Delivery drivers and warehouse staff need a convertible hand truck. Upright on two wheels it carries stacked cartons over kerbs, gravel and doorsteps. Laid down on four wheels it becomes a cart for long runs and larger loads. Today they take two vehicles, or leave one behind. The truck lives in vans and on wet yards, and is changed over several times a day by one person, often in gloves.

Depots already stock the main wheels, air-filled or solid: 254 mm across, 84 mm wide, 16 mm bore, offset hub 57.15 mm long, rated at 135 kg. Some sites fit 203 mm wheels instead, and the truck must take both. Depots also tell their trucks apart by a band of colour on each side, which must survive scraping.

We expect to sell 20,000 a year. The maker builds handling equipment in metal. Its welding fixtures take nothing longer than 500 mm, and final assembly is by hand with ordinary tools.

| Need | Target or limit |
|---|---|
| Load, upright | 250 kg on the nose |
| Load, as a cart | 300 kg spread over the deck |
| Pull or push on the cart's handle | 400 N |
| Mass | at most 21 kg |
| Upright, to fit the van rack | at most 1,450 high, 560 wide, 510 mm deep |
| Nose, clear for the load | at least 400 wide, 160 mm deep |
| Cart deck | at least 850 long, at most 310 mm high, level within 2° |
| Cart handle height | 900 to 1,150 mm |
| Changeover | no tools, no loose pieces; released by one hand with at most 20 N |
| Works cost | at most 100 dollars |

---

**What the loads ask for**

Upright, the brief's 250 kg is 2,450 N. Three cases govern:

- The load sits on the front bar of the nose, 174 mm ahead of the nose bolts: 2,450 × 0.174 = 426 Nm.
- The truck is tilted back, and each wheel presses with 1.3 kN on an axle 134 mm from the middle of those bolts: 174 Nm a side. On 203 mm wheels the axle is 143 mm away: 186 Nm.
- The cart's handle is pulled with 400 N, about 756 mm above its pivot: 151 Nm a side.

**One handle for two vehicles**

1. *The loop handle carries the castors.* Castors fixed behind the frame's top would reach 232 mm behind the rails, where the user walks, and the cart would still need a second handle. Instead, one loop has a castor in the foot of each leg and swings 88° about pivots 984 mm up the frame.

2. *It swings and then slides.* With the swing alone, the castor end of the deck would stand about 730 mm high. Legs cut short to suit the deck would leave the handle only about 576 mm high. So the legs slide 454 mm through two sleeves. The deck comes down to 276 mm and the handle rises to about 1,030 mm.

3. *The loop is 31.75 x 2.5 mm tube in 6061-T6.* Its 26.75 bore takes a bought castor's 26.2 stem. The pull gives 151 Nm / 1,559 mm³ = 97 MPa.

**A frame that can't be welded**

4. *Extruded rails, riveted to crossbars.* The rails are 1,090 mm long, too long for the welding fixtures, and welding would soften the heat-treated aluminium. Two 25 x 35 channels in 6061-T6 face each other, 305 mm over their outer faces. Two hollow 6063-T6 crossbars end inside them and are held by twelve blind rivets. Steel tube of 35 x 25 x 2 would add 1.9 kg.

5. *The deck load.* On a span of 857 mm, 300 kg gives each rail 1,472 N × 857 / 8 = 158 Nm. At the middle rivet holes that is 56 MPa, or 112 MPa if the load is a point.

6. *Colour slides in.* A blue PVC strip lies 0.1 to 0.3 mm below the rail's face in an undercut groove, so scrapes meet the aluminium first.

**Nose, axle and floor**

7. *A cast nose plate.* A plain steel plate of the smallest size allowed, 400 x 160, needs 6 mm for 250 kg on its tip and weighs 3.0 kg, without wheel guards or rail seats. The cast toe, 457 mm wide with two windows, weighs about 1.3 kg. Steel for both rails and nose would break the 21 kg limit. The toe tapers from 11.5 mm at the heel to 3 mm at the tip.

8. *Two M8 bolts a side, 50 mm apart.* They take the load's moment as 426 / 2 / 0.05 = 4.3 kN each. H-shaped reinforcements, 260 mm long, back the rails there.

9. *Brackets that rise rearward.* They hold the axle 127 mm up, so nose and tyres stand on one floor, and 140 mm back, so the tyres clear the guards. Two ribs on each bracket lie in flutes in the rail, because bolt friction alone may not hold 186 Nm. A second bore, 158 mm behind the rails' front, suits 203 mm wheels. At 114 mm the bracket would be smaller, but the cart's deck would slope about 4°; at 150 mm the two bores' bosses would run into each other.

10. *Air tyres on a 15.875 mm axle in C45.* Of the stocked wheels, the air-filled ones soften kerbs and gravel. The wheel's middle is 48 mm outside the bracket's boss: 1.3 kN × 48 / 393 mm³ = 160 MPa.

**Holding the handle in both positions**

11. *Upright, a latch on a tie rod.* Two separate spring bolts, 275 mm apart, would need two hands. Here a tie rod joins the legs 529 mm below the pivot and enters a slotted housing on each rail. A forked jaw holds it, and a pawl stands against the jaw as a strut, so the pull doesn't pass through a spring. One tab turns both pawls. Their springs give about 210 Nmm each at full travel, so 2 × 210 / 50 = 8 N frees the latch. Springs then throw the jaws open.

12. *As a cart, notches and a hook.* The tie rod and two spools on the legs enter notches in the pivot plates and lock the angle. A sprung hook drops behind the rod, so the deck's end can be lifted. Each castor has a pedal that locks wheel and swivel, because a loaded cart without brakes can roll away on a slope. A last push, nose first, turns the castors so that they point rearward once the truck is upright, and the pedals keep them there.

13. *The pivot.* The pull is worst with the castors locked, when the floor holds them back 258 mm below the pivot. Each steel plate then passes 200 N × (756 + 258) mm + 780 N × 31 mm (the castor's trail) = 227 Nm into its rail. Two M8 bolts, 87 mm apart and at 14 kN, hold 14 × 0.21 × 87 = 256 Nm by friction, if the coefficient is 0.21. The 16 mm pivot stud sees about 260 MPa. Steel bushes inside nylon blocks take the bolts' squeeze.

**Where the cost aim decides**

Aluminium goes where it saves mass: frame, nose, brackets and handle. Pivot plates and catch housings are pressed mild steel. One nylon block serves four places, and one catch housing serves both sides.

**Making it, at 20,000 a year**

- Rails, crossbars, reinforcements, strips: extruded and cut. This asks for even walls and some play where profiles nest.
- Nose plate: gravity die cast in A356 and heat treated, with draft, fillets and a chill on each bolt boss.
- Brackets: pressure die cast in A380, with bores, slots and ribs along the die's pull.
- Pivot plates, stops, clamps, saddles, hook, tab: progressive dies, from one sheet thickness each.
- Loop: cold bent, with its holes clear of the bends.
- Jaws and pawls: sintered and tempered.
- Pivot studs: cold headed, with rolled threads.
- Catch housings: blanked, then formed in one stroke.
- Sleeves, grip stubs, bushes and cross tube: sawn tube.
- Spools: turned from hexagon bar. Springs: coiled.
- Rods and axle: stock bar, cross-drilled.
- Blocks and grips: injection moulded.
- Most steel parts are zinc plated, the welded ones after welding; jaws and pawls are blackened in steam, and the springs are stainless. That these finishes last on wet yards isn't shown; a salt-spray test must settle it, above all for jaws and pawls.
- Bought: wheels, castors, rivets, bolts, pins, washers.

**Assembly**

1. Slide the strips into the rails; rivet in the crossbars.
2. Place blocks and bushes. Bolt on the latch, which is built on the bench.
3. Hang spacers and the welded pivot frame (426 mm wide, within the fixtures' 500) on their bolts; fit the cart hook.
4. Fit the sleeves, whose studs line up the holes. Tighten the plate bolts to 22 Nm, then the studs' nuts.
5. Feed in the loop; add saddles and grips.
6. Slide on the leg clamps; fit castors, spools and tie rod.
7. Fit reinforcements, nose, brackets and axle; tighten the nose bolts.
8. Add the wheels, and convert both ways.

**Check against the brief**

| Target | Verdict |
|---|---|
| 250 kg upright | Missed for a load off centre, which takes one wheel past its 135 kg; centred, each carries 134.5. Every 10 mm off centre adds 250 × 10 / 424 = 6 kg, so the wheels need a higher rating: can the depots stock such wheels in both sizes? The toe is to be tested: with the whole load on its tip, it is estimated at 160 MPa against a yield of about 185 |
| 300 kg as a cart | To be tested. Rails as above; about 80 kg on each 120 kg castor if the load's centre is midway between wheels and castors. The locked castors' hold on a slope is to be tested too, with the load at either end of the deck |
| 400 N on the handle | To be tested; the leg holds by calculation, at 97 MPa against a yield of 240. The pivot stud's 260 MPa has no yield to meet until its heat treatment is set, and the 0.4 mm fillet under its head must be checked for fatigue. The plate bolts hold, with the castors locked, only if their friction coefficient is at least 0.19. Zinc-plated steel on aluminium can fall below that, so the plates need dowels or fitted bolts, which aren't in the model yet |
| Mass | Met with the stocked wheels: about 19.1 kg, with 0.2 kg allowed for each castor's pedal and lock. Wheels of a higher rating may add 1.9 kg in all, to be checked |
| Upright size | Height and depth met: 1,302 and 457 mm. Width met at 508 mm with the castors locked pointing rearward; missed if both are left unlocked and swivel outward, about 587 mm, so the castors need a swivel catch that engages by itself |
| Nose | Met: 457 wide, 181 mm clear of the guards |
| Deck | Length met, about 950 mm; height met, 276 mm. Level met on 254 mm wheels (0.6°) and on 203 mm wheels: (276 − 158 − 101.5) / 882 = 0.019, or 1.1° |
| Handle height | Met: about 1,030 mm |
| Changeover | No tools or loose pieces: met. Force 8 N plus friction, to be tested, in gloves and after long use too; the cart hook's spring asks about 130 / 55 = 2 N |
| Works cost | Not costed: every piece must be priced at 20,000 a year before release. Served by the shared pieces, pressed steel and bought wheels, while the castors' pedals add to it |

Trade-offs I accept, except the last three, which stay open:

- The notches have no lead-in ramp, so the user guides the handle against its swing stop.
- The ribs leave each bracket about 0.4° of play.
- A hard or sideways kerb blow can bend the axle. The wheels' bore rules out a thicker one, so the blow must be worked out and a stronger, hardened steel chosen.
- The plate bolts need their torque kept closely.
- The nose's upper bolt bosses have little margin against shrinkage, so the first castings must be sectioned there.

The model that follows still has the stocked wheels, rated at 135 kg. I won't release it before a higher rating is settled for both sizes, because every truck must take either.

design.py (build123d, millimetres) builds the pieces and their assembly, and ends with product, the parts list, where each made piece names the folder of its shop programs. Its other words: bodies: what moves as one, the first standing still; joins: how the copies of a body hold; joints: a tree, each at 0 in the pose drawn; after: joints that move first; holds_by: the pair that keeps a setting, or hand, or load; flexible: thin and springy; stops: copies that meet at the end of a range; followers: pushed along until they touch; rolls: how it runs on the floor; springs: their two ends; order: each copy with the way it comes from, and how far; show: about six seconds of the product at work; set: formed after fitting; along: threaded on before the wire is fixed; carries: the load of its use; yearly: how many are made in a year; spec: the ratings, loads, sizes and flows of such a product. Part 1 of 2:

FILE: design.py
"""Convertible hand truck: upright on two air tyres, or laid down as a cart on tyres and castors."""
from collections import namedtuple
from math import acos, asin, atan2, cos, degrees, hypot, radians, sin, sqrt, tan

from build123d import *
from build123d import SkipClean

# x = 0 is the middle of the truck, y = 0 the front of the rails.

# Frame
RAIL_X, RAIL_W, RAIL_D = 152.5, 25, 35  # outer face, width, depth
RAIL_FOOT, RAIL_TOP = 10, 1100
FLANGE, WEB_BACK = 4, 7  # WEB_BACK: the channel's floor, from the outer face
WEB = 3.7
MID = RAIL_D / 2
CHANNEL = RAIL_D - 2 * FLANGE
STRIP_FACE = 9
STRIP_W, STRIP_T, STRIP_FOOT, STRIP_GAP = 16, 1.5, 106, 22  # two lengths, with the gap at the pivot stud
FLUTE_FROM, FLUTE_TO = STRIP_W / 2 + 2.4, MID - FLANGE  # a flute on each side of the strip, from the rail's middle
BAR_H, BAR_D, BAR_WALL, BAR_END = 54, CHANNEL - 0.4, 2, RAIL_X - WEB_BACK - 0.6
TOP_BAR_Z, MID_BAR_Z, SPARE_Z = RAIL_TOP - BAR_H / 2, 602, 350
RIVET_X, RIVET_HOLE, RIVET_PITCH = 138.5, 4.1, 36
RIVET_ZS = [TOP_BAR_Z + RIVET_PITCH / 2, TOP_BAR_Z - RIVET_PITCH / 2, MID_BAR_Z]
LINER_TOP, LINER_LIP, LINER_WALL, LINER_WEB = 270, 2.5, 4, 10
M4_HOLE, M6_HOLE, M8_HOLE = 4.5, 6.6, 9

# Nose plate
NOSE_W, NOSE_FRONT, NOSE_R = 457, -190, 22
TOE_TIP, TOE_BAR, TOE_BREAK = 3, (-157, 8.6), -24  # thickness at the tip; place and thickness of the front bar; where the taper starts
TOE_T, GUARD_FRONT, NOSE_WALL = 11.5, -9, 8
GUARD_H, NOSE_DRAFT, WINDOW_EDGE = 119, 1, 2.5
POST_X = RAIL_X - RAIL_W - LINER_LIP  # the face that rail and reinforcement are bolted to
HEEL_Y, HEEL_H, SCOOP_R = 33, 51, 45
WINDOW = [(13, -152, 16), (213, -152, 22), (114, -33, 22), (29, -33, 16)]
NOSE_BOLT_ZS = [48.5, 98.5]
NOSE_BOSS_D, NOSE_BOSS_L = CHANNEL - 2 * LINER_WALL - 0.9, LINER_LIP + LINER_WEB - 0.4

# Axle and wheels
TYRE_R, TYRE_W, BEAD_R, RIM_W, WHEEL_X = 127, 84, 51, 52, 212
AXLE_Y, AXLE_Z = 140, TYRE_R
AXLE_D, AXLE_BORE, AXLE_END = 15.875, 16, 236.5  # 5/8 inch axle in 16 mm bearings
SMALL_AXLE = (158, 102)  # second bore, for 8 inch wheels: keeps the cart level, and its boss clear of the other
BRACKET_T, BRACKET_DRAFT, BOSS_D, BOSS_IN, BOSS_OUT, BOSS_SLOT = 7, 2, 28, 11, 4.5, 6
KEY_W, KEY_H, KEY_L = FLUTE_TO - FLUTE_FROM - 0.5, 2, 82  # two ribs key the bracket into the rail's flutes, against the wheel's moment
AXLE_PIN_X = RAIL_X - BOSS_IN + BOSS_SLOT - 2.3
HUB_IN, HUB_L = RAIL_X + BRACKET_T + BOSS_OUT + 3.3, 57.15  # 2 1/4 inch offset hub
HUB_OUT = HUB_IN + HUB_L
AXLE_SPLIT_X = HUB_OUT + 6.3
AXLE_PIN_TURN = -60  # from upright: the holes lie on the neutral axis when the truck is tilted back

# Loop handle: sizes along the leg count from the pivot
PIVOT_Z, LEAN = 984, 2
LEG_X, LEG_D = 200, 31.75
LEG_WALL, STUB_WALL = 2.5, 1.6
LEG_END, LOOP_TOP = -564, 302
LOOP_R = 176  # one arch from leg to leg would pull the saddles' holes oval; two bends start above them
CROSS_BOLT, TIE_OFFSET = -529, 24  # the tie rod lies behind the castor's cross stud
TIE_D, TIE_END = 12.7, 220
SLEEVE_D, SLEEVE_WALL, SLEEVE_L = 38.1, 2.8, 92
SHEET, PLATE_T, TAB_T = 2.66, 3.04, 1.52  # 12, 11 and 16 gauge; all bends but the saddle's have a radius of one thickness
SADDLE_H, SADDLE_FRONT, SADDLE_R, SADDLE_BOLTS = 68, 17, 14.4, [20, 58]
CHEEK = LEG_D / 2 + SHEET  # outer faces of saddle and clamp
STUB_D, STUB_L, STUB_Z, STUB_RISE = 25.4, 186, 36, 23
SADDLE_DRAIN, DRAIN_Z = 8, STUB_Z + 1  # vents the welded stub and drains it in the plating bath
GRIP_D, GRIP_L, GRIP_CAP, GRIP_RIB, GRIP_PITCH = 30, 105, 3, 3.5, 17
GRIP_BORE = STUB_D - 1.5  # as moulded; it stretches over the stub and is glued there
CLAMP_H, CLAMP_BACK, CLAMP_FLANK, CLAMP_LIP = 40, 42, 45, 4  # two flanks on each cheek seat on the leg, so that the clamp can't turn on its stud
CLAMP_SEAT = CHEEK - SHEET / 2  # middle of the sheet, from the leg's axis
CLAMP_WAIST = CLAMP_SEAT * cos(radians(CLAMP_FLANK)) - 1.5
SPOOL_D, SPOOL_AF, SPOOL_L, SPOOL_FLANGE, SPOOL_NECK = 22, 22.225, 22.5, 11, 7  # the thick flange is a 7/8 inch hexagon for a spanner
CROSS_HOLE, CROSS_END, CROSS_L, CROSS_THREAD = 8.4, 10, 50, 22  # DIN 939 M8 stud: its short end runs into the spool up to the plain shank
CASTOR_D, CASTOR_W, CASTOR_TRAIL, CASTOR_DROP, FORK_W = 125, 32, 31, 86, 44
STEM_D, STEM_L = 26.2, 55  # 1 1/32 inch stem

# Pivot: sizes count from the pivot's axis
SPACER_T, SPACER_D, SPACER_L = 12.7, 34.925, 108
PLATE_X = RAIL_X + SPACER_T
PLATE_TOP, PLATE_BOTTOM, PLATE_BACK, PLATE_SLOPE = 54, -65, 96, 17
EAR_Y, EAR_W, LIP_FROM, LIP_W = -19, 45, 48, 10
NOTCH_Y, NOTCH_W, TOOTH_Y = 75, 13.7, 84
TUBE_AT, TUBE_D, TUBE_WALL, TUBE_END, LOBE_R = (79, 56), 25.4, 1.5, 174, 21
STOP_Y, STOP_W, STOP_REACH, STOP_CRADLE = 33.5, 23, 45, 30
STUD_AF = 22
STUD_D, STUD_FILLET, STUD_HOLE = 16, 0.4, 16.272  # 41/64 inch hole
STUD_NECK, STUD_CONE, STUD_M, STUD_THREAD, STUD_FLOAT = 13, 3, 10, 15, 0.8
PLATE_BOLT, CATCH_BOLT = 43.5, 25
PLATE_HOLE, STRIP_HOLE = 8.4, 9.5  # for the M8 plate bolts, which are tightened to 22 Nm and carry the cart handle's moment into the rail
BLOCK_L, BLOCK_PROUD, BLOCK_FLOOR, BLOCK_WALL = 114, 5, 11, 2.8
PLATE_BUSH, CATCH_BUSH = (12.7, 2.1), (9.525, 1.5)  # diameter and wall; steel bushes take the bolts' squeeze off the nylon
BLOCK_X = RAIL_X - RAIL_W - BLOCK_PROUD
BLOCK_H, BLOCK_SHOULDER = RAIL_X - WEB_BACK - BLOCK_X, BLOCK_PROUD - 0.3
STUD_SEAT, STUD_SHOULDER = PLATE_X + PLATE_T + 3, BLOCK_X + BLOCK_FLOOR - STUD_FLOAT
SWING, SLIDE = 90 - LEAN, -CROSS_BOLT - NOTCH_Y
HOOK_AT, HOOK_LIFT, HOOK_BARB, HOOK_TAIL = (52, 21.5), 20, 2.3, 62  # behind the right pivot plate, it locks the cart
HOOK_PIN, HOOK_PIN_L = 8, 10  # shoulder of an ISO 7379 screw
HOOK_X = PLATE_X - HOOK_PIN_L + PLATE_T / 2 + 0.2
HOOK_TUBE = Vector(TUBE_AT) - Vector(HOOK_AT)

# Latch: sizes count from the tie rod, as latched
TIE_Y = MID + TIE_OFFSET * cos(radians(LEAN)) - CROSS_BOLT * sin(radians(LEAN))
TIE_Z = PIVOT_Z + TIE_OFFSET * sin(radians(LEAN)) + CROSS_BOLT * cos(radians(LEAN))
CATCH_X, CATCH_W = (BLOCK_X + RAIL_X) / 2, RAIL_X - BLOCK_X
CATCH_TOP, CATCH_BOTTOM, CATCH_BACK, CATCH_FRONT = 43, -37, 16, -59
JOGGLE, JOGGLE_Y, JOGGLE_ANGLE = 2.5, -19.4, 30
BOX_W = CATCH_W - 2 * JOGGLE
ROD_UP, ROD_D, ROD_HOLE, ROD_END = 30, 11.112, 11.4, 160
SLOT_W, SLOT_TOP, SLOT_FOOT = 16.7, 11.5, -9.5  # 2 clear above and below the tie rod, and flared at the mouth
JAW_AT, JAW_PIN, JAW_PIN_L, PAWL_PIN = (-12, -15), 6, 35, 3
SMALL_HOLE_AT, SMALL_HOLE = (8, -19), 4
JAW_R, JAW_BACK, JAW_HOOK, JAW_HUB, JAW_OPEN = 33, 24.5, 3.5, 12, 30  # the hook rises above the tie rod's middle
JAW_WINDOW_W = 12.5  # in the housing's back, for the jaw
PAWL_R, PAWL_T, PAWL_H, PAWL_TAIL, PAWL_GAP, RELEASE = 19, 9, 20.4, 13, 2, 21
TAB_W, TAB_L, TAB_FRONT, TAB_END, TAB_RISE, TAB_LIP = 40, 54, 6, 6.3, 6, 6

# Torsion springs, each beside a piece t thick: the tail presses on the frame, the bent end sits in an eye of the piece
Coil = namedtuple("Coil", "wire r turns t tail eye_angle preload")
COIL_GAP, EYE_AT, END_R, END_L = 0.1, 14, 2.8, 9
BACK_WALL = CATCH_BACK - SHEET
PAWL_COIL = Coil(1.4, 6.9, 3, PAWL_T, (BACK_WALL - 0.7, 9), 218, 30)
JAW_COIL = Coil(1.2, 7.3, 3, PAWL_T, (BACK_WALL - 0.6 - JAW_AT[0], 15), -100, 70)  # this one and the next are fitted upside down
HOOK_WIRE, HOOK_COIL_R = 1.2, 5.3  # its tail lies against the cross tube
HOOK_SLANT = degrees(atan2(HOOK_TUBE.Y, HOOK_TUBE.X) - asin((TUBE_D / 2 + HOOK_WIRE / 2 + HOOK_COIL_R) / HOOK_TUBE.length))
HOOK_COIL = Coil(HOOK_WIRE, HOOK_COIL_R, 3, PLATE_T, tuple(Vector(45, -HOOK_COIL_R).rotate(Axis.Z, -HOOK_SLANT))[:2], -75, 35)

UP, DOWN = (Align.CENTER, Align.CENTER, Align.MIN), (Align.CENTER, Align.CENTER, Align.MAX)


def polar(r, angle):
    return r * cos(radians(angle)), r * sin(radians(angle))


def outline(corners):
    """A face from (u, v, corner radius), anticlockwise."""
    with BuildSketch() as shape:
        Polygon(*[c[:2] for c in corners], align=None)
        for u, v, r in corners:
            if r:
                fillet(shape.vertices().sort_by_distance((u, v, 0))[0], r)
    return shape.sketch


def both_sides(corners):
    """Corners on the side v > 0, and their mirror images."""
    return corners + [(u, -v, r) for u, v, r in reversed(corners)]


def bent(points, t, r=None):
    """The section of a sheet t thick that is bent along this middle line."""
    with BuildSketch() as section:
        with BuildLine():
            FilletPolyline(*points, radius=(r or t) + t / 2)
        trace(line_width=t)
    return section.sketch


def drill(plane, places, d):
    """Holes right through the piece in hand."""
    with Locations(plane), Locations(*places):
        Cylinder(d / 2, 1000, mode=Mode.SUBTRACT)


# ---------------------------------------------------------------- frame
# Holes along x in a rail, as (height, diameter)
CATCH_BOLT_HOLES = [(TIE_Z + s * CATCH_BOLT, M6_HOLE) for s in (-1, 1)]
RAIL_HOLES = [(PIVOT_Z, STUD_HOLE), *CATCH_BOLT_HOLES, *[(PIVOT_Z + s * PLATE_BOLT, PLATE_HOLE) for s in (-1, 1)], *[(z, M8_HOLE) for z in NOSE_BOLT_ZS]]
STRIP_HOLES, TOP_STRIP_HOLES = [*CATCH_BOLT_HOLES, (PIVOT_Z - PLATE_BOLT, STRIP_HOLE)], [(PIVOT_Z + PLATE_BOLT, STRIP_HOLE)]


def make_rail():
    floor, slot, lip = WEB - WEB_BACK, STRIP_W / 2 + 0.2, WEB - WEB_BACK + STRIP_T + 0.2
    mouth, rib, edge = STRIP_FACE / 2 + 0.2, FLUTE_FROM, FLUTE_TO
    with BuildPart() as rail:
        with BuildSketch(Plane.XY.offset(RAIL_FOOT)):
            add(outline(both_sides([
                (floor, slot, 0.4), (lip, slot, 0.4), (lip, mouth, 0.5), (0, mouth, 0.5), (0, rib, 0.6),  # slot for the strip
                (floor + 1, rib, 0.8), (floor + 1, edge, 0.8), (0, edge, 0.6), (0, MID, 1.5),  # flute
                (-RAIL_W, MID, 1), (-RAIL_W, edge, 0.6), (-WEB_BACK, edge, 0.5)])))
        extrude(amount=RAIL_TOP - RAIL_FOOT)
        for z, d in RAIL_HOLES:
            drill(Plane.YZ, [(0, z)], d)
        drill(Plane.XZ, [(RIVET_X - RAIL_X, z) for z in (*RIVET_ZS, SPARE_Z)], RIVET_HOLE)
    return rail.part


def strip_length(foot, top, holes):
    floor = WEB - WEB_BACK
    with BuildPart() as strip:
        with BuildSketch(Plane.XY.offset(foot)):
            add(outline(both_sides([(-0.3, STRIP_FACE / 2, 0.5), (floor + STRIP_T, STRIP_FACE / 2, 0.3),
                                    (floor + STRIP_T, STRIP_W / 2, 0.5), (floor, STRIP_W / 2, 0.5)])))
        extrude(amount=top - foot)
        for z, d in holes:
            drill(Plane.YZ, [(0, z)], d)
    return strip.part


def make_strip():
    return strip_length(STRIP_FOOT, PIVOT_Z - STRIP_GAP / 2, STRIP_HOLES)


def make_top_strip():
    return strip_length(PIVOT_Z + STRIP_GAP / 2, RAIL_TOP, TOP_STRIP_HOLES)


def crossbar(rivet_heights):
    with BuildPart() as bar:
        with BuildSketch(Plane.YZ):
            RectangleRounded(BAR_D, BAR_H, 4)
            RectangleRounded(BAR_D - 2 * BAR_WALL, BAR_H - 2 * BAR_WALL, 4 - BAR_WALL, mode=Mode.SUBTRACT)
        extrude(amount=BAR_END, both=True)
        drill(Plane.XZ, [(s * RIVET_X, z) for s in (-1, 1) for z in rivet_heights], RIVET_HOLE)
    return bar.part


def make_top_crossbar():
    return crossbar([-RIVET_PITCH / 2, RIVET_PITCH / 2])


def make_middle_crossbar():
    return crossbar([0])


def make_reinforcement():
    side, depth, web = CHANNEL / 2 - 0.2, RAIL_W - WEB_BACK - 0.6, LINER_WEB
    inner = side - LINER_WALL
    with BuildPart() as liner:
        with BuildSketch(Plane.XY.offset(RAIL_FOOT)):
            add(outline(both_sides([
                (web + LINER_WALL, inner, 1), (depth, inner, 0.6), (depth, side, 0.6), (0, side, 0.4), (0, MID, 0.6),
                (-LINER_LIP, MID, 0.6), (-LINER_LIP, inner, 1), (web, inner, 1)])))
        extrude(amount=LINER_TOP - RAIL_FOOT)
        drill(Plane.YZ, [(0, z) for z in NOSE_BOLT_ZS], M8_HOLE)
    return liner.part


def make_block():
    """Lies along y, its open face on z = 0; z runs into the rail's channel."""
    shoulder, body, back = BLOCK_SHOULDER, CHANNEL - 0.4, BLOCK_FLOOR + BLOCK_WALL
    bolts = [((0, s * pitch), af, bush[0]) for pitch, af, bush in ((PLATE_BOLT, 13, PLATE_BUSH), (CATCH_BOLT, 10, CATCH_BUSH)) for s in (-1, 1)]
    with BuildPart() as block:
        with BuildSketch(Plane.XY.offset(shoulder)):
            RectangleRounded(RAIL_D, BLOCK_L, 2)
        extrude(amount=-shoulder, taper=1)
        with BuildSketch(Plane.XY.offset(shoulder)):
            RectangleRounded(body, BLOCK_L - 0.4, 2)
        extrude(amount=BLOCK_H - shoulder, taper=0.6)
        with BuildSketch():
            RectangleRounded(RAIL_D - 2 * BLOCK_WALL, BLOCK_L - 2 * BLOCK_WALL + 0.6, 1)
        extrude(amount=shoulder - BLOCK_WALL, taper=1, mode=Mode.SUBTRACT)
        for face, depth in ((0, BLOCK_FLOOR), (BLOCK_H, back - BLOCK_H)):  # cored from both sides
            with BuildSketch(Plane.XY.offset(face)):
                RectangleRounded(body - 2 * BLOCK_WALL + 0.6, BLOCK_L - 2 * BLOCK_WALL, 1.5)
            extrude(amount=depth, taper=0.6, mode=Mode.SUBTRACT)
        with BuildSketch(Plane.XY.offset(BLOCK_FLOOR)):  # chain of nut bosses
            for place, af, _ in bolts:
                with Locations(place):
                    Circle(af / 2 + BLOCK_WALL)
        extrude(amount=-BLOCK_FLOOR, taper=0.6)
        with BuildSketch(Plane.XY.offset(BLOCK_FLOOR)):
            Rectangle(2.4, BLOCK_L - 3)
            Circle(body / 2 - 0.4)
        extrude(amount=-BLOCK_FLOOR + shoulder - BLOCK_WALL + 0.5, taper=0.6)
        with BuildSketch(Plane.XY.offset(back)):  # bolt bosses
            for place, _, bush in bolts:
                with Locations(place):
                    Circle(bush / 2 + 2.4)
        extrude(amount=BLOCK_H - back, taper=0.6)
        with BuildSketch(Plane.XY.offset(back)):  # ends short of the stud's cone
            Circle(STUD_NECK / 2 + 2.4)
        extrude(amount=BLOCK_H - back - STUD_CONE - 1.5, taper=0.6)
        with BuildSketch(Plane.XY.offset(BLOCK_FLOOR)):  # nut traps, and room for a socket
            for place, af, _ in bolts:
                with Locations(place):
                    RegularPolygon(af / 2 + 0.1, 6, major_radius=False)
            Circle(11.4)
        extrude(amount=-BLOCK_FLOOR, taper=-0.6, mode=Mode.SUBTRACT)
        with BuildSketch(Plane.XY.offset(BLOCK_FLOOR)):
            for place, _, bush in bolts:
                with Locations(place):
                    Circle(bush / 2 + 0.1)
            Circle(STUD_NECK / 2 + 0.2)
        extrude(amount=BLOCK_H - BLOCK_FLOOR, taper=-0.6, mode=Mode.SUBTRACT)
    return block.part


def make_plate_bush():
    return tube(*PLATE_BUSH, BLOCK_H - BLOCK_FLOOR)


def make_catch_bush():
    return tube(*CATCH_BUSH, BLOCK_H)


# ---------------------------------------------------------------- nose and axle
def rail_pocket():
    """The room behind the right wheel guard; a side core forms it, so the rail's seat has no draft."""
    reach = NOSE_W / 2 + 40 - POST_X
    with BuildPart() as pocket:
        for foot, r in ((0, 16), (RAIL_FOOT - 1, 0.8)):  # well rounded below the rail, where the toe bends hardest
            with BuildSketch(Plane.XY.offset(foot)):
                add(outline([(POST_X, -0.3, r), (POST_X + reach, -0.3 - reach * tan(radians(NOSE_DRAFT)), 0),
                             (POST_X + reach, HEEL_Y + 20, 0), (POST_X, HEEL_Y + 20, 0)]))
            extrude(amount=GUARD_H + 5 - foot)
    return pocket.part


def make_nose_plate(drilled=True):
    half, inner, bolts = NOSE_W / 2, POST_X - NOSE_WALL, [(MID, z) for z in NOSE_BOLT_ZS]
    with BuildPart() as load_room:
        with BuildSketch(Plane.XY.offset(TOE_T)):
            add(outline([(-300, -300, 0), (300, -300, 0), (300, GUARD_FRONT, 0), (inner, GUARD_FRONT, 8), (inner, HEEL_Y, 6.5),
                         (-inner, HEEL_Y, 6.5), (-inner, GUARD_FRONT, 8), (-300, GUARD_FRONT, 0)]))
        extrude(amount=GUARD_H)
        draft(load_room.faces().filter_by(Plane.XY, reverse=True), Plane.XY.offset(TOE_T), -NOSE_DRAFT)
        fillet(load_room.edges().group_by(Axis.Z)[0], 6)
    with BuildPart() as nose:
        with BuildSketch():
            add(outline([(-half, NOSE_FRONT, NOSE_R), (half, NOSE_FRONT, NOSE_R), (half, HEEL_Y + NOSE_WALL, 0), (-half, HEEL_Y + NOSE_WALL, 0)]))
        extrude(amount=GUARD_H)
        draft(nose.faces().filter_by(Plane.XY, reverse=True), Plane.XY, NOSE_DRAFT)
        fillet(nose.edges().filter_by(Axis.Y).group_by(Axis.Z)[-1], 5)
        add(load_room.part, mode=Mode.SUBTRACT)
        add([rail_pocket(), rail_pocket().mirror(Plane.YZ)], mode=Mode.SUBTRACT)
        with BuildSketch(Plane.XZ.offset(8 - HEEL_Y)):  # scoop in the heel
            add(outline([(-inner - 0.8, HEEL_H, SCOOP_R), (inner + 0.8, HEEL_H, SCOOP_R), (inner + 3, GUARD_H + 1, 0), (-inner - 3, GUARD_H + 1, 0)]))
        extrude(amount=-20, mode=Mode.SUBTRACT)
        with BuildSketch(Plane.YZ):  # the toe tapers to its tip
            Polygon((NOSE_FRONT, TOE_TIP), TOE_BAR, (TOE_BREAK, TOE_T), (TOE_BREAK, 20), (NOSE_FRONT, 20), align=None)
        extrude(amount=NOSE_W, both=True, mode=Mode.SUBTRACT)
        with BuildSketch():
            add(outline(WINDOW))
            mirror(about=Plane.YZ)
        extrude(amount=TOE_T + 1, taper=-5, mode=Mode.SUBTRACT)
        fillet([e for e in nose.edges(Select.NEW) if e.bounding_box().min.Z > TOE_TIP], WINDOW_EDGE)
        for s in (1, -1):  # cored bosses key into the reinforcements and carry the bolts
            for d, taper, mode in ((NOSE_BOSS_D, 1, Mode.ADD), (M8_HOLE - 3.5, -3, Mode.SUBTRACT)):
                with BuildSketch(Plane.YZ.offset(s * POST_X)):
                    with Locations(*bolts):
                        Circle(d / 2)
                extrude(amount=s * NOSE_BOSS_L, taper=taper, mode=mode)
        fillet([e for e in nose.edges().filter_by(GeomType.CIRCLE) if abs(e.radius - NOSE_BOSS_D / 2) < 0.01], 0.8)
        if drilled:
            drill(Plane.YZ, bolts, M8_HOLE)
    return nose.part

def make_right_bracket(drilled=True):
    low, high = NOSE_BOLT_ZS[0] - 18, NOSE_BOLT_ZS[1] + 18
    bores = [(AXLE_Y, AXLE_Z), SMALL_AXLE]
    with BuildPart() as bracket:
        with BuildSketch(Plane.YZ):
            add(outline([(1, low, 5), (42, low, 15), (SMALL_AXLE[0] + 22, SMALL_AXLE[1] - 10, 18), (AXLE_Y + 23, AXLE_Z + 24, 20), (50, high, 25), (1, high, 5)]))
        extrude(amount=BRACKET_T, taper=BRACKET_DRAFT)
        with BuildSketch(Plane.YZ):
            with Locations(*bores):
                Circle(BOSS_D / 2)
        extrude(amount=-BOSS_IN, taper=BRACKET_DRAFT)
        with BuildSketch(Plane.YZ.offset(BRACKET_T)):
            with Locations(*bores):
                Circle(BOSS_D / 2)
        extrude(amount=BOSS_OUT, taper=BRACKET_DRAFT)
        fillet([e for e in bracket.edges().filter_by(GeomType.CIRCLE) if abs(e.radius - BOSS_D / 2) < 0.01], 1)
        with BuildSketch(Plane.YZ):  # keys
            with Locations((MID, (low + high) / 2)), GridLocations(FLUTE_FROM + FLUTE_TO, 0, 2, 1):
                RectangleRounded(KEY_W, KEY_L, 1)
        extrude(amount=-KEY_H, taper=2 * BRACKET_DRAFT)
        fillet(bracket.edges(Select.LAST).filter_by(Plane.YZ), 0.4)
        with BuildSketch(Plane.YZ.offset(BOSS_SLOT - BOSS_IN)):  # slots for the axle's pins
            with Locations(*bores):
                Rectangle(4.2, BOSS_D + 2, rotation=AXLE_PIN_TURN)
        extrude(amount=-BOSS_SLOT, taper=-2 * BRACKET_DRAFT, mode=Mode.SUBTRACT)
        if drilled:
            drill(Plane.YZ, bores, AXLE_BORE)
            drill(Plane.YZ, [(MID, z) for z in NOSE_BOLT_ZS], M8_HOLE)
    return bracket.part


def make_left_bracket(drilled=True):
    return make_right_bracket(drilled).mirror(Plane.YZ)


def rod(d, end, holes):
    """A bar along x with cross holes, as (x, diameter, angle from upright)."""
    with BuildPart() as bar:
        Cylinder(d / 2, 2 * end, rotation=(0, 90, 0))
        for x, hole, angle in holes:
            drill(Plane.XY.rotated((angle, 0, 0)), [(x, 0)], hole)
    return bar.part


AXLE_HOLES = [(s * x, 4, turn) for x, turn in ((AXLE_PIN_X, AXLE_PIN_TURN), (AXLE_SPLIT_X, 0)) for s in (-1, 1)]


def make_axle():
    return rod(AXLE_D, AXLE_END, AXLE_HOLES)


# ---------------------------------------------------------------- pivot
def make_spacer():
    with BuildPart() as spacer:
        Box(SPACER_T, SPACER_D, SPACER_L)
        drill(Plane.YZ, [(0, -PLATE_BOLT), (0, PLATE_BOLT)], PLATE_HOLE)
        drill(Plane.YZ, [(0, 0)], STUD_HOLE)
    return spacer.part


def make_right_pivot_plate(hook=True):
    t, front, rest = PLATE_T, EAR_Y + PLATE_T, -SLEEVE_D / 2
    root, notch = NOTCH_Y - TIE_D / 2, NOTCH_W / 2
    lobe_back, lobe_top = TUBE_AT[0] + LOBE_R, TUBE_AT[1] + LOBE_R
    lower_edge = Plane((0, front, PLATE_BOTTOM), x_dir=(1, 0, 0), z_dir=(0, *polar(1, PLATE_SLOPE)))
    with BuildPart() as plate:
        with BuildSketch(Plane.XY.offset(PLATE_BOTTOM)):
            add(bent([(t / 2, front + 1), (t / 2, EAR_Y - t / 2), (EAR_W + 1, EAR_Y - t / 2)], t))
        extrude(amount=PLATE_TOP - PLATE_BOTTOM)
        with BuildSketch(Plane.XZ.offset(-front)):  # the ear, on whose edge the sleeve comes to rest
            add(outline([(-1, PLATE_BOTTOM, 0), (EAR_W, PLATE_BOTTOM, 22), (EAR_W, rest, 3), (13.5, rest, 19), (9.5, PLATE_TOP, 2), (-1, PLATE_TOP, 0)]))
        extrude(amount=2 * t, mode=Mode.INTERSECT)
        with BuildSketch(Plane.YZ):  # the lower notch takes the spool, the upper one the tie rod
            add(outline([
                (front, PLATE_BOTTOM, 0), (PLATE_BACK, PLATE_BOTTOM + (PLATE_BACK - front) * tan(radians(PLATE_SLOPE)), 0),
                (PLATE_BACK, -notch - 2, 7), (TOOTH_Y - 5, -notch, 10), (root, -notch, 6.5), (root, notch, 6.5),
                (TOOTH_Y, notch, 5), (TOOTH_Y, TIE_OFFSET - notch, 5), (root, TIE_OFFSET - notch, 6.5), (root, TIE_OFFSET + notch, 6.5),
                (lobe_back, TIE_OFFSET + notch, 9), (lobe_back, lobe_top, LOBE_R), (66, lobe_top, LOBE_R), (48, PLATE_TOP, 15), (front, PLATE_TOP, 0)]))
        extrude(amount=t)
        with BuildSketch(lower_edge.offset(LIP_FROM)):  # stiffening lip
            add(bent([(t / 2, 0), (t / 2, 1.5 * t), (LIP_W, 1.5 * t)], t))
        extrude(amount=(PLATE_BACK - front) / cos(radians(PLATE_SLOPE)) - LIP_FROM)
        drill(Plane.YZ, [(0, -PLATE_BOLT), (0, PLATE_BOLT)], PLATE_HOLE)
        drill(Plane.YZ, [(0, 0)], STUD_HOLE)
        drill(Plane.YZ, [TUBE_AT], TUBE_D + 0.3)
        if hook:
            drill(Plane.YZ, [HOOK_AT], 6.2)
    return plate.part


def make_left_pivot_plate():
    return make_right_pivot_plate(hook=False).mirror(Plane.YZ)


def make_sleeve_stop():
    t, side, sleeve_x = PLATE_T, (STOP_W - PLATE_T) / 2, LEG_X - PLATE_X - PLATE_T
    low = SLEEVE_D / 2 - 2.5
    with BuildPart() as stop:
        with BuildSketch(Plane.XZ):
            add(outline([(0, low, 0), (STOP_REACH, low, 0), (STOP_REACH, PLATE_TOP, 27), (0, PLATE_TOP, 0)]))
            with Locations((sleeve_x, SLEEVE_D / 2 + 0.2 - STOP_CRADLE)):
                Circle(STOP_CRADLE, mode=Mode.SUBTRACT)
        extrude(amount=STOP_W, both=True)
        with BuildSketch():
            add(bent([(STOP_REACH + 1, -side), (t / 2, -side), (t / 2, side), (STOP_REACH + 1, side)], t))
        extrude(amount=PLATE_TOP + 1, mode=Mode.INTERSECT)
    return stop.part


def tube(d, wall, length):
    with BuildPart() as piece:
        Cylinder(d / 2, length)
        Cylinder(d / 2 - wall, length, mode=Mode.SUBTRACT)
    return piece.part


def make_cross_tube():
    return tube(TUBE_D, TUBE_WALL, 2 * TUBE_END)


def make_sleeve():
    return tube(SLEEVE_D, SLEEVE_WALL, SLEEVE_L)


STUD_HEAD, STUD_SHANK = LEG_X - SLEEVE_D / 2 - STUD_SEAT, STUD_SEAT - STUD_SHOULDER
STUD_JOURNAL = STUD_SEAT - RAIL_X + WEB_BACK + 1  # through plate, spacer and rail


def make_pivot_stud():
    with BuildPart() as stud:
        with BuildSketch():
            RegularPolygon(STUD_AF / 2, 6, major_radius=False)
        extrude(amount=STUD_HEAD)
        with BuildSketch(Plane.XZ):  # journal, cone, neck and M10 thread
            tip = -STUD_SHANK - STUD_THREAD
            add(outline([(0, 0, 0), (0, tip, 0), (STUD_M / 2, tip, 0), (STUD_M / 2, -STUD_SHANK, 0), (STUD_NECK / 2, -STUD_SHANK, 0),
                         (STUD_NECK / 2, -STUD_JOURNAL - STUD_CONE, 0), (STUD_D / 2, -STUD_JOURNAL, 0), (STUD_D / 2, 0, 0)]))
        revolve(axis=Axis.Z)
        fillet(stud.edges().filter_by(GeomType.CIRCLE).sort_by(Axis.Z)[-1], STUD_FILLET)
    return stud.part


def make_cart_hook():
    """Drawn shut, about its screw. The tie rod lifts the ramp and is caught behind the barb; a finger lifts the tail off the cross tube."""
    tie, r = Vector(NOTCH_Y + 0.5, TIE_OFFSET) - Vector(HOOK_AT), NOTCH_W / 2
    tail, barb = HOOK_TUBE.X - TUBE_D / 2, tie.Y - HOOK_BARB
    lifted = HOOK_TUBE.rotate(Axis.Z, -HOOK_LIFT)
    with BuildPart() as hook:
        with BuildSketch(Plane.YZ):
            add(outline([(-9, -9, 8.5), (tie.X - r - 2, -9, 8.5), (tie.X - r - 1, tie.Y + r, 6), (tie.X + r, tie.Y + r, 6.5), (tie.X + r, barb, 1.2),
                         (tie.X + r + 3.5, barb, 2), (49, 10.5, 1.5), (47, 14, 1.5), (tail, 16.5, 4), (tail, HOOK_TAIL, 5.5),
                         (tail - 12, HOOK_TAIL, 5.5), (-9, 5, 10)]))
            with Locations(lifted):  # meets the cross tube when lifted
                Circle(TUBE_D / 2, mode=Mode.SUBTRACT)
        extrude(amount=PLATE_T / 2, both=True)
        drill(Plane.YZ, [(0, 0)], HOOK_PIN + 0.15)
        drill(Plane.YZ, [eye(HOOK_COIL, 3.2, -1)], 3.2)
    return hook.part


# ---------------------------------------------------------------- loop handle
LEG_HOLES = [(CROSS_BOLT, CROSS_HOLE), *[(SLEEVE_L / 2 + z, M6_HOLE) for z in SADDLE_BOLTS]]


def make_loop_handle():
    with BuildPart() as loop:
        with BuildLine(Plane.XZ):
            FilletPolyline((LEG_X, LEG_END), (LEG_X, LOOP_TOP), (-LEG_X, LOOP_TOP), (-LEG_X, LEG_END), radius=LOOP_R)
        with BuildSketch(Plane.XY.offset(LEG_END)):
            with Locations((LEG_X, 0)):
                Circle(LEG_D / 2)
                Circle(LEG_D / 2 - LEG_WALL, mode=Mode.SUBTRACT)
        sweep()
        for z, d in LEG_HOLES:
            drill(Plane.YZ, [(0, z)], d)
    return loop.part


def make_saddle():
    side = CHEEK - SHEET / 2
    with BuildPart() as saddle:
        with BuildSketch():
            add(bent([(-side, -SADDLE_FRONT), (-side, side), (side, side), (side, -SADDLE_FRONT)], SHEET, SADDLE_R))
        extrude(amount=SADDLE_H)
        fillet(saddle.edges().filter_by(Axis.X).group_by(Axis.Y)[0], 6)
        drill(Plane.YZ, [(0, z) for z in SADDLE_BOLTS], M6_HOLE)
        drill(Plane.XZ, [(0, DRAIN_Z)], SADDLE_DRAIN)
    return saddle.part


def make_grip_stub():
    """Lies along y, from the leg's axis."""
    with BuildPart() as stub:
        with BuildSketch(Plane.XZ):
            Circle(STUB_D / 2)
            Circle(STUB_D / 2 - STUB_WALL, mode=Mode.SUBTRACT)
        extrude(amount=-STUB_L)
        with BuildSketch(Plane.XY.rotated((-STUB_RISE, 0, 0))):  # coped to the saddle's back
            RectangleRounded(2 * CHEEK, 2 * CHEEK, SADDLE_R + SHEET)
        extrude(amount=SADDLE_H, both=True, mode=Mode.SUBTRACT)
    return stub.part


def make_grip():
    with BuildPart() as grip:
        Cylinder(GRIP_D / 2, GRIP_L, align=UP, rotation=(0, 0, 90))
        fillet(grip.edges().sort_by(Axis.Z)[-1], 3)
        for i in range(5):  # finger ribs
            with BuildSketch(Plane.XY.offset(GRIP_L - 9 - i * GRIP_PITCH)):
                with Locations((0, GRIP_RIB + 2)):
                    Circle(GRIP_D / 2 - 2)
            extrude(amount=3, both=True, taper=20)
        Cylinder(GRIP_BORE / 2, GRIP_L - GRIP_CAP, align=UP, mode=Mode.SUBTRACT)
    return grip.part


def make_leg_clamp(drilled=True):
    corner, back = CLAMP_SEAT * tan(radians(CLAMP_FLANK / 2)), CLAMP_BACK - SHEET / 2
    lip = Vector(CLAMP_SEAT, -corner) + Vector(polar(corner + CLAMP_LIP, -90 - CLAMP_FLANK))
    waist = corner + (CLAMP_SEAT - CLAMP_WAIST) / tan(radians(CLAMP_FLANK))
    half = [(lip.X, lip.Y), (CLAMP_SEAT, -corner), (CLAMP_SEAT, corner), (CLAMP_WAIST, waist), (CLAMP_WAIST, back)]
    with BuildPart() as clamp:
        with BuildSketch():
            add(bent(half + [(-x, y) for x, y in reversed(half)], SHEET))
        extrude(amount=CLAMP_H / 2, both=True)
        fillet(clamp.edges().filter_by(Axis.Z, reverse=True).group_by(Axis.Y)[0], 8)
        drill(Plane.XZ, [(0, 0)], 5)  # pilot hole
        if drilled:
            drill(Plane.YZ, [(0, 0)], CROSS_HOLE)
            drill(Plane.YZ, [(TIE_OFFSET, 0)], TIE_D + 0.3)
    return clamp.part


def make_spool():
    with BuildPart() as spool:
        Cylinder(SPOOL_D / 2, SPOOL_L - SPOOL_FLANGE - SPOOL_NECK, align=DOWN)
        chamfer(spool.edges().sort_by(Axis.Z)[-1], 1)
        Cylinder(TIE_D / 2, SPOOL_L, align=DOWN)  # the neck enters the pivot plate's lower notch
        with BuildSketch(Plane.XY.offset(-SPOOL_L)):
            RegularPolygon(SPOOL_AF / 2, 6, major_radius=False)
        extrude(amount=SPOOL_FLANGE)
        Hole(4)  # M8
    return spool.part


TIE_SPLIT_X = LEG_X + CLAMP_WAIST + SHEET / 2 + 1.9
TIE_HOLES = [(s * TIE_SPLIT_X, 3.2, 0) for s in (-1, 1)]


def make_tie_rod():
    return rod(TIE_D, TIE_END, TIE_HOLES)


# ---------------------------------------------------------------- latch
SILL = JAW_AT[1] + ((BACK_WALL - JAW_AT[0]) * cos(radians(JAW_OPEN)) - JAW_BACK) / sin(radians(JAW_OPEN))
JAW_WINDOW = both_sides([(SLOT_FOOT + 1, JAW_WINDOW_W / 2, 0), (SILL, JAW_WINDOW_W / 2, 1.4)])
CATCH_HOLES = [((MID - TIE_Y, -CATCH_BOLT), M6_HOLE), ((MID - TIE_Y, CATCH_BOLT), M6_HOLE), ((0, ROD_UP), ROD_HOLE)]


def catch_section(front=CATCH_FRONT):
    wide, narrow, back = (CATCH_W + SHEET) / 2, (BOX_W + SHEET) / 2, CATCH_BACK - SHEET / 2
    half = [(wide, front), (wide, JOGGLE_Y - JOGGLE / tan(radians(JOGGLE_ANGLE))), (narrow, JOGGLE_Y), (narrow, back)]
    return bent(half + [(-x, y) for x, y in reversed(half)], SHEET)


def make_catch_housing(drilled=True):
    slot, root, mouth = SLOT_W / 2, -TIE_D / 2 - 0.1, CATCH_BACK - 2 * SHEET - 0.5
    with BuildPart() as housing:
        with BuildSketch(Plane.XY.offset(CATCH_BOTTOM)):
            add(catch_section())
        extrude(amount=CATCH_TOP - CATCH_BOTTOM)
        for corners, r in zip(housing.edges().filter_by(Axis.X).group_by(Axis.Y)[0].group_by(Axis.Z), (12, 18)):
            fillet(corners, r)
        with BuildSketch(Plane.YZ):  # slot for the tie rod, with a lead-in
            add(outline([(root, -slot, 4), (5, -slot, 3), (mouth, SLOT_FOOT, 2), (CATCH_BACK + 1, SLOT_FOOT, 0),
                         (CATCH_BACK + 1, SLOT_TOP, 0), (mouth - 0.5, SLOT_TOP, 2), (2, slot, 3), (root, slot, 4)]))
        extrude(amount=CATCH_W, both=True, mode=Mode.SUBTRACT)
        with BuildSketch(Plane.ZX.offset(mouth)):  # the open jaw lies on the sill of this window
            add(outline(JAW_WINDOW))
        extrude(amount=CATCH_BACK, mode=Mode.SUBTRACT)
        for place, d in CATCH_HOLES:
            drill(Plane.YZ, [place], d)
        if drilled:
            drill(Plane.YZ, [JAW_AT], JAW_PIN)
            drill(Plane.YZ, [SMALL_HOLE_AT], SMALL_HOLE)
    return housing.part


def make_jaw():
    """Drawn shut, about its pin: the fork holds the tie rod, and the pawl stands in the hollow on top."""
    tie = -Vector(JAW_AT)
    front, rear, floor, top = tie.X - TIE_D / 2, tie.X + TIE_D / 2 + 0.4, tie.Y - SLOT_W / 2 - 0.2, tie.Y + JAW_HOOK
    with BuildPart() as jaw:
        with BuildSketch(Plane.YZ) as side:
            add(outline([(-8, -8, 7.5), (10, -8, 10), (JAW_BACK, 1, 8), (JAW_BACK, top, 3.5), (rear, top, 1), (rear, floor, 6.5), (front, floor, 6.5),
                         (front, JAW_R + 2, 0), (-12, JAW_R + 2, 0), (-12, 27, 10), (-8, 12, 10)]))
            Circle(JAW_R, mode=Mode.INTERSECT)
            with Locations(tie + Vector(0, ROD_UP)):
                Circle(PAWL_R + PAWL_GAP, mode=Mode.SUBTRACT)
            horn, brow = side.vertices().sort_by(Axis.Y)[-1:-3:-1]
            fillet([brow, side.vertices().sort_by_distance((front, ROD_UP, 0))[0]], 2)
            fillet(side.vertices().sort_by_distance(horn)[0], 0.6)
        extrude(amount=PAWL_T / 2, both=True)
        Cylinder(JAW_HUB / 2, BOX_W - 0.8, rotation=(0, 90, 0))  # hubs keep it in the middle of the housing
        fillet([e for e in jaw.edges(Select.NEW) if abs(e.center().X) < PAWL_T], 0.5)
        drill(Plane.YZ, [(0, 0)], JAW_PIN + 0.5)  # a spring pin swells between its seats
        drill(Plane.YZ, [eye(JAW_COIL, 2, -1)], 2)
    return jaw.part


def make_pawl(drilled=True):
    """Two flats at its back meet the housing, at rest and released."""
    low, high = (Vector(BACK_WALL, v).rotate(Axis.Z, RELEASE) for v in (6.5, 9))
    with BuildPart() as pawl:
        with BuildSketch(Plane.YZ) as side:
            add(outline([(BACK_WALL - 5, -PAWL_TAIL, 2), (BACK_WALL, -PAWL_TAIL, 1), (BACK_WALL, 3 - PAWL_TAIL, 2), (BACK_WALL - 2, -5, 5), (BACK_WALL - 2, 4, 5),
                         (low.X, low.Y, 1), (high.X, high.Y, 1), (3, PAWL_H / 2, 2), (-9, PAWL_H / 2, 5), (*polar(PAWL_R + 3, 214), 0),
                         (*polar(PAWL_R + 3, 232), 0), (-3, -PAWL_H / 2, 4), (4, -PAWL_H / 2, 2)]))
            Circle(PAWL_R, mode=Mode.INTERSECT)
            fillet(side.vertices().sort_by(Axis.Y)[0], 0.8)
        extrude(amount=PAWL_T / 2, both=True)
        drill(Plane.YZ, [(0, 0)], ROD_D + 0.15)
        drill(Plane.YZ, [eye(PAWL_COIL, 2)], 2)
        if drilled:
            drill(Plane.XY, [(0, 0)], PAWL_PIN)
    return pawl.part


def eye(coil, d, way_up=1):
    """The middle of the hole on whose side a spring's bent end presses."""
    u, v, _ = Vector(polar(EYE_AT, coil.eye_angle)) + Vector(polar((d - coil.wire) / 2, coil.eye_angle - 90))
    return u, v * way_up


def winding(coil):
    """Where the coil starts along x, the angle at which it starts and through which it runs, and the lengths of tail and leg."""
    reach = hypot(*coil.tail)
    start = degrees(atan2(coil.tail[1], coil.tail[0]) - acos(coil.r / reach))
    angle = 360 * coil.turns + (start - coil.eye_angle - degrees(acos(coil.r / EYE_AT))) % 360
    return -coil.t / 2 - 1, start, angle, sqrt(reach ** 2 - coil.r ** 2), sqrt(EYE_AT ** 2 - coil.r ** 2)


def torsion_spring(coil):
    x, start, angle, tail_l, leg_l = winding(coil)
    pitch = coil.wire + COIL_GAP
    with BuildPart() as spring:
        with BuildLine() as wire:
            turns = add(Plane((x, 0, 0), x_dir=(0, *polar(1, start)), z_dir=(-1, 0, 0)) * Edge.make_helix(pitch, pitch * angle / 360, coil.r)).edge()
            into, out_of = ((turns % k).project_to_plane(Plane.YZ).normalized() for k in (0, 1))
            tail = Line(turns @ 0 - into * tail_l, turns @ 0)
            corner = turns @ 1 + out_of * leg_l
            FilletPolyline(turns @ 1, corner, corner + Vector(END_L + END_R, 0, 0), radius=END_R)
        with BuildSketch(Plane(tail @ 0, z_dir=tail % 0)):
            Circle(coil.wire / 2)
        sweep(path=wire.wire())
    return spring.part


def make_pawl_spring():
    return torsion_spring(PAWL_COIL)


def make_jaw_spring():
    return torsion_spring(JAW_COIL)


def make_hook_spring():
    return torsion_spring(HOOK_COIL)


ROD_SPLIT_X = CATCH_X + BOX_W / 2 + SHEET + 1.9
ROD_HOLES = [(0, M4_HOLE, TAB_RISE), *[(s * x, d, 0) for x, d in ((CATCH_X, PAWL_PIN), (ROD_SPLIT_X, 3.2)) for s in (-1, 1)]]


def make_latch_rod():
    return rod(ROD_D, ROD_END, ROD_HOLES)


def make_release_tab():
    leaf, (u, v) = (ROD_D + TAB_T) / 2, polar(TAB_LIP, 70)  # the upper leaf turns down in front of the rod
    with BuildPart() as tab:
        with BuildSketch(Plane.YZ):
            add(bent([(-TAB_FRONT - u, leaf - v), (-TAB_FRONT, leaf), (TAB_L, leaf), (TAB_L, leaf - TAB_END), (10, -leaf), (-TAB_FRONT, -leaf)], TAB_T))
        extrude(amount=TAB_W / 2, both=True)
        fillet([e for e in tab.edges() if abs(e.length - TAB_T) < 0.01 and e.center().Y < 0.1 - TAB_FRONT and e.center().Z < leaf - 3], 1.5)
        drill(Plane.XY, [(0, 0)], M4_HOLE)
    return tab.part

# ---------------------------------------------------------------- bought wheels and castors
def make_tyre():
    half, lip, pitches = TYRE_W / 2, RIM_W / 2, 40
    pitch = 360 / pitches
    with BuildPart() as sector:
        with BuildSketch(Plane.XZ.rotated((0, 0, -pitch / 2))):
            with BuildLine():
                Polyline((BEAD_R, -lip), (BEAD_R, lip), (BEAD_R + 11, lip), (BEAD_R + 11, lip + 4))
                ThreePointArc((BEAD_R + 11, lip + 4), (89, half), (120, 28))
                ThreePointArc((120, 28), (TYRE_R, 0), (120, -28))
                ThreePointArc((120, -28), (89, -half), (BEAD_R + 11, -lip - 4))
                Polyline((BEAD_R + 11, -lip - 4), (BEAD_R + 11, -lip), (BEAD_R, -lip))
            make_face()
        revolve(axis=Axis.Z, revolution_arc=pitch)
        for z in (-19, -6.5, 6.5, 19):  # zigzag grooves
            floor = TYRE_R - 2.2 - z * z / 119
            zigzag = [((k / 2 - 1) * (floor * tan(radians(pitch / 2)) - 0.2), z + 1.3 * (-1) ** k) for k in range(5)]
            with BuildSketch(Plane.YZ.offset(floor)):
                Polygon(*[(y, v - 1) for y, v in zigzag], *[(y, v + 1) for y, v in reversed(zigzag)], align=None)
            extrude(amount=5, mode=Mode.SUBTRACT)
        for s in (-1, 1):  # shoulder sipes
            with PolarLocations(117, 2, -pitch / 4, pitch), Locations(Location((0, 0, s * 33), (0, s * 47, 0))):
                Box(22, 3.6, 7, mode=Mode.SUBTRACT)
    first, *others = [place * sector.solid() for place in PolarLocations(0, pitches)]
    with SkipClean():
        return first.fuse(*others, glue=True)


def make_wheel_rim():
    lip, hub_in, hub_out = RIM_W / 2, HUB_IN - WHEEL_X + 1, HUB_OUT - WHEEL_X - 1
    with BuildPart() as rim:
        with BuildSketch(Plane.XZ):
            add(outline(both_sides([(BEAD_R, lip, 0), (BEAD_R + 10.5, lip, 0), (BEAD_R + 10.5, lip + 4, 1.5), (BEAD_R + 6, lip + 4, 2), (BEAD_R + 4, lip + 2, 2),
                                    (BEAD_R - 2, lip + 2, 4), (BEAD_R - 4, 2, 3), (41, 2, 0), (41, 4, 1), (17.5, 4, 0)])))
            with Locations((17.5, hub_in)):
                Rectangle(2.5, hub_out - hub_in, align=(Align.MIN, Align.MIN))
        revolve(axis=Axis.Z)
        with PolarLocations(32, 4, 30):  # the bolts that join the two halves
            with Locations((0, 0, 4)):
                add(hexagon(13, 5.3))
            with Locations((0, 0, -10.5)):
                add(hexagon(13, 6.5))
            Cylinder(4, 14, align=DOWN)
    return rim.part


def make_wheel_bearings():
    low, high, bore = HUB_IN - WHEEL_X, HUB_OUT - WHEEL_X, AXLE_BORE / 2
    with BuildPart() as bearings:
        with BuildSketch(Plane.XZ):
            with Locations((bore, low)):
                Rectangle(3, high - low, align=(Align.MIN, Align.MIN))
            with Locations((bore, low + 1), (bore, high - 12)):
                Rectangle(17.5 - bore, 11, align=(Align.MIN, Align.MIN))
        revolve(axis=Axis.Z)
    return bearings.part


def make_wheel_valve():
    with BuildPart() as valve:
        with Locations((37, 0, 4)):
            Cylinder(4, 7, align=UP)
        with Locations(Location((38, 0, 9), (0, -40, 0))):
            Cylinder(3, 12, align=UP)
            with Locations((0, 0, 12)):
                Cylinder(4.5, 12, align=UP)  # cap
    return valve.part


def make_castor_head():
    with BuildPart() as head:
        with BuildSketch(Plane.XZ):
            add(outline([(0, -20.5, 0), (11, -20.5, 1), (11, -18, 0), (8, -18, 0), (8, -9.8, 0), (28, -9.8, 0), (28, -2, 6), (18, -2, 0), (18, 0, 1),
                         (STEM_D / 2, 0, 0), (STEM_D / 2, STEM_L, 1.5), (0, STEM_L, 0)]))
        revolve(axis=Axis.Z)
        drill(Plane.YZ, [(0, CROSS_BOLT - LEG_END)], CROSS_HOLE)
    return head.part


def make_castor_fork():
    half, top, front, tip = FORK_W / 2, -15, -CASTOR_TRAIL - 12, 0.5 - CASTOR_TRAIL - CASTOR_D / 2
    with BuildPart() as fork:
        for wall, mode in ((0, Mode.ADD), (2.5, Mode.SUBTRACT)):  # a pressed hood, open at the front
            with BuildPart(mode=mode) as hood:
                with BuildSketch(Plane.XY.offset(top - wall)):
                    with Locations((0, 5 - FORK_W)):
                        SlotCenterToCenter(2 * FORK_W, FORK_W - 2 * wall, rotation=90)
                extrude(amount=-CASTOR_DROP)
                fillet(hood.edges().group_by(Axis.Z)[-1], 4 - wall)
        with BuildSketch(Plane.YZ):
            add(outline([(front, 0, 0), (front, -CASTOR_DROP - 12, 11.5), (-CASTOR_TRAIL + 5, -CASTOR_DROP - 12, 11.5), (22, -48, 30), (29, top - 6, 0), (29, 0, 0)]))
        extrude(amount=FORK_W, both=True, mode=Mode.INTERSECT)
        with BuildSketch(Plane.XZ):  # ball race
            add(outline([(0, top - 2.7, 0), (18, top - 2.7, 0), (18, top - 1, 0), (27.5, top - 1, 2), (27.5, -10, 2), (0, -10, 0)]))
        revolve(axis=Axis.Z)
        with BuildSketch(Plane.YZ):  # pedal that locks wheel and swivel; it reaches no further than the wheel
            add(outline([(-34, top - 1.5, 0), (-34, top + 2, 0), (-44, top + 2, 0), (tip, -36, 1), (tip, -39.5, 1), (-45, top - 1.5, 0)]))
        extrude(amount=14, both=True)
        drill(Plane.XY, [(0, 0)], 16.2)
        with Locations(Location((0, -CASTOR_TRAIL, -CASTOR_DROP), (0, 90, 0))):  # axle bolt and nut
            Cylinder(5, FORK_W + 2)
            with Locations((0, 0, half), (0, 0, -half - 5.5)):
                add(hexagon(14, 5.5))
    return fork.part


def make_castor_wheel():
    r, half = CASTOR_D / 2, CASTOR_W / 2
    with BuildPart() as wheel:
        with BuildSketch(Plane.XZ):
            add(outline(both_sides([(r, half - 3, 7), (r - 12, half, 3), (r - 15, half - 2, 1), (r - 18, half, 2), (r - 24, half, 2), (r - 26, half - 4, 1),
                                    (r - 32, half - 4, 2), (r - 34, half - 8, 1), (15, half - 8, 2), (13, half + 3.2, 1), (5.1, half + 3.2, 0)])))
        revolve(axis=Axis.Z)
    return wheel.part


# ---------------------------------------------------------------- standard fasteners
def hexagon(af, height):
    with BuildPart() as piece:
        Cylinder(af * 0.578, height, align=UP)
        chamfer(piece.edges().filter_by(GeomType.CIRCLE), af * 0.06)
        with BuildSketch():
            RegularPolygon(af / 2, 6, major_radius=False)
        extrude(amount=height, mode=Mode.INTERSECT)
    return piece.part


def hex_bolt(d, length, af, head):
    with BuildPart() as bolt:
        add(hexagon(af, head))
        Cylinder(d / 2, length, align=DOWN)
    return bolt.part


def make_hook_screw():
    with BuildPart() as screw:
        with Locations((0, 0, HOOK_PIN_L)):
            Cylinder(6.5, 5.5, align=UP)
        Cylinder(HOOK_PIN / 2, HOOK_PIN_L, align=UP)
        Cylinder(3, 11, align=DOWN)
        with Locations((0, 0, HOOK_PIN_L + 2.2)):
            add(hexagon(4, 6), mode=Mode.SUBTRACT)
    return screw.part


def make_tab_screw():
    with BuildPart() as screw:
        Cylinder(4, 3.1, align=UP)
        fillet(screw.edges().sort_by(Axis.Z)[-1], 1.8)
        Cylinder(2, 20, align=DOWN)
        with BuildSketch(Plane.XY.offset(3.1)):  # cross recess
            Rectangle(4, 1)
            Rectangle(1, 4)
        extrude(amount=-2, mode=Mode.SUBTRACT)
    return screw.part


def lock_nut(d, af, metal, height):
    with BuildPart() as nut:
        add(hexagon(af, metal))
        with Locations((0, 0, metal)):
            Cone(af * 0.47, af * 0.4, height - metal, align=UP)
        drill(Plane.XY, [(0, 0)], d)
    return nut.part


def washer(bore, d, t):
    with BuildPart() as ring:
        Cylinder(d / 2, t, align=UP)
        drill(Plane.XY, [(0, 0)], bore)
    return ring.part


def spring_pin(d, length):
    with BuildPart() as pin:
        add(tube(d, d / 5, length))
        Box(d * 0.12, d, length, align=(Align.CENTER, Align.MAX, Align.CENTER), mode=Mode.SUBTRACT)
    return pin.part


def split_pin(d, length, eye_w, eye_h, extra, shaft):
    """Opened behind a shaft that runs along y; the eye's foot is on z = 0."""
    gap, turn = 0.01 * d, radians(60)
    r, h = (eye_w - d) / 2 + gap, eye_h - eye_w / 2
    r_foot = (h * h + gap * gap - r * r) / (2 * (r - gap))
    x, z = (r_foot + gap) * r / (r_foot + r), r_foot * h / (r_foot + r)
    with BuildPart() as pin:
        for side, long in ((1, length + extra), (-1, length)):
            with BuildSketch() as wire:  # half round
                Circle(d / 2)
                with Locations((side * (gap - d), 0)):
                    Rectangle(2 * d, 2 * d, mode=Mode.SUBTRACT)
            knee, tail = (side * (gap + d - d * cos(turn)), -shaft - d * sin(turn)), long - shaft - d * turn
            with BuildLine(Plane.XZ) as leg:
                Line((side * gap, 0), (side * gap, -shaft))
                TangentArc((side * gap, -shaft), knee, tangent=(0, -1))
                Line(knee, (knee[0] + side * tail * sin(turn), knee[1] - tail * cos(turn)))
            sweep(wire.sketch, path=leg.line)
        with BuildLine(Plane.XZ) as eye:
            foot = TangentArc((-gap, 0), (-x, z), tangent=(0, 1))
            ring = TangentArc((-x, z), (x, z), tangent=foot % 1)
            TangentArc((x, z), (gap, 0), tangent=ring % 1)
        sweep(wire.sketch, path=eye.line)
    return pin.part


def make_blind_rivet():
    back = BAR_D / 2 - BAR_WALL - MID
    with BuildPart() as rivet:
        with BuildSketch(Plane.XZ):
            add(outline([(0, back - 5.5, 0), (2, back - 5.5, 1), (2.9, back - 1, 1), (2.6, back, 0), (2, back, 0), (2, 0, 0), (4.2, 0, 0), (4.2, 0.6, 0),
                         (2.6, 1.7, 2), (1.2, 1.7, 0), (1.2, 0.5, 0), (0, 0.5, 0)]))
        revolve(axis=Axis.Z)
    return rivet.part


# ---------------------------------------------------------------- places
SIDES = (1, -1)  # copy 1 on the right, copy 2 on the left
PIVOT = Pos(0, MID, PIVOT_Z)
HANDLE = PIVOT * Rot(LEAN, 0, 0)
LATCH = Pos(0, TIE_Y, TIE_Z)
LATCH_ROD = LATCH * Pos(0, 0, ROD_UP)
TAB = LATCH_ROD * Rot(TAB_RISE, 0, 0)
AXLE = Pos(0, AXLE_Y, AXLE_Z)
HOOK = PIVOT * Pos(HOOK_X, *HOOK_AT)
UPSIDE_DOWN = Rot(0, 180, 0)


def outward(s, x, y=0, z=0):
    """On side s, with z pointing away from the middle."""
    return Location((s * x, y, z), (0, s * 90, 0))


def inward(s, x, y=0, z=0):
    return Location((s * x, y, z), (0, -s * 90, 0))


def turned(s, x, y=0, z=0):
    """On side s, upright, with x pointing away from the middle."""
    return Location((s * x, y, z), (0, 0, 90 - s * 90))


def on_leg(s, z):
    return HANDLE * Pos(s * LEG_X, 0, z)


def on_castor(s):
    """Pointing rearward, as the pedal locks it when upright."""
    return on_leg(s, LEG_END) * Rot(0, 0, 180)


def on_stub(s):
    return on_leg(s, SLEEVE_L / 2 + STUB_Z) * Rot(STUB_RISE, 0, 0)


def on_jaw(s):
    return LATCH * Pos(s * CATCH_X, *JAW_AT)


def on_wheel(s):
    return AXLE * outward(s, WHEEL_X) * Rot(0, 0, 90 + s * 75)
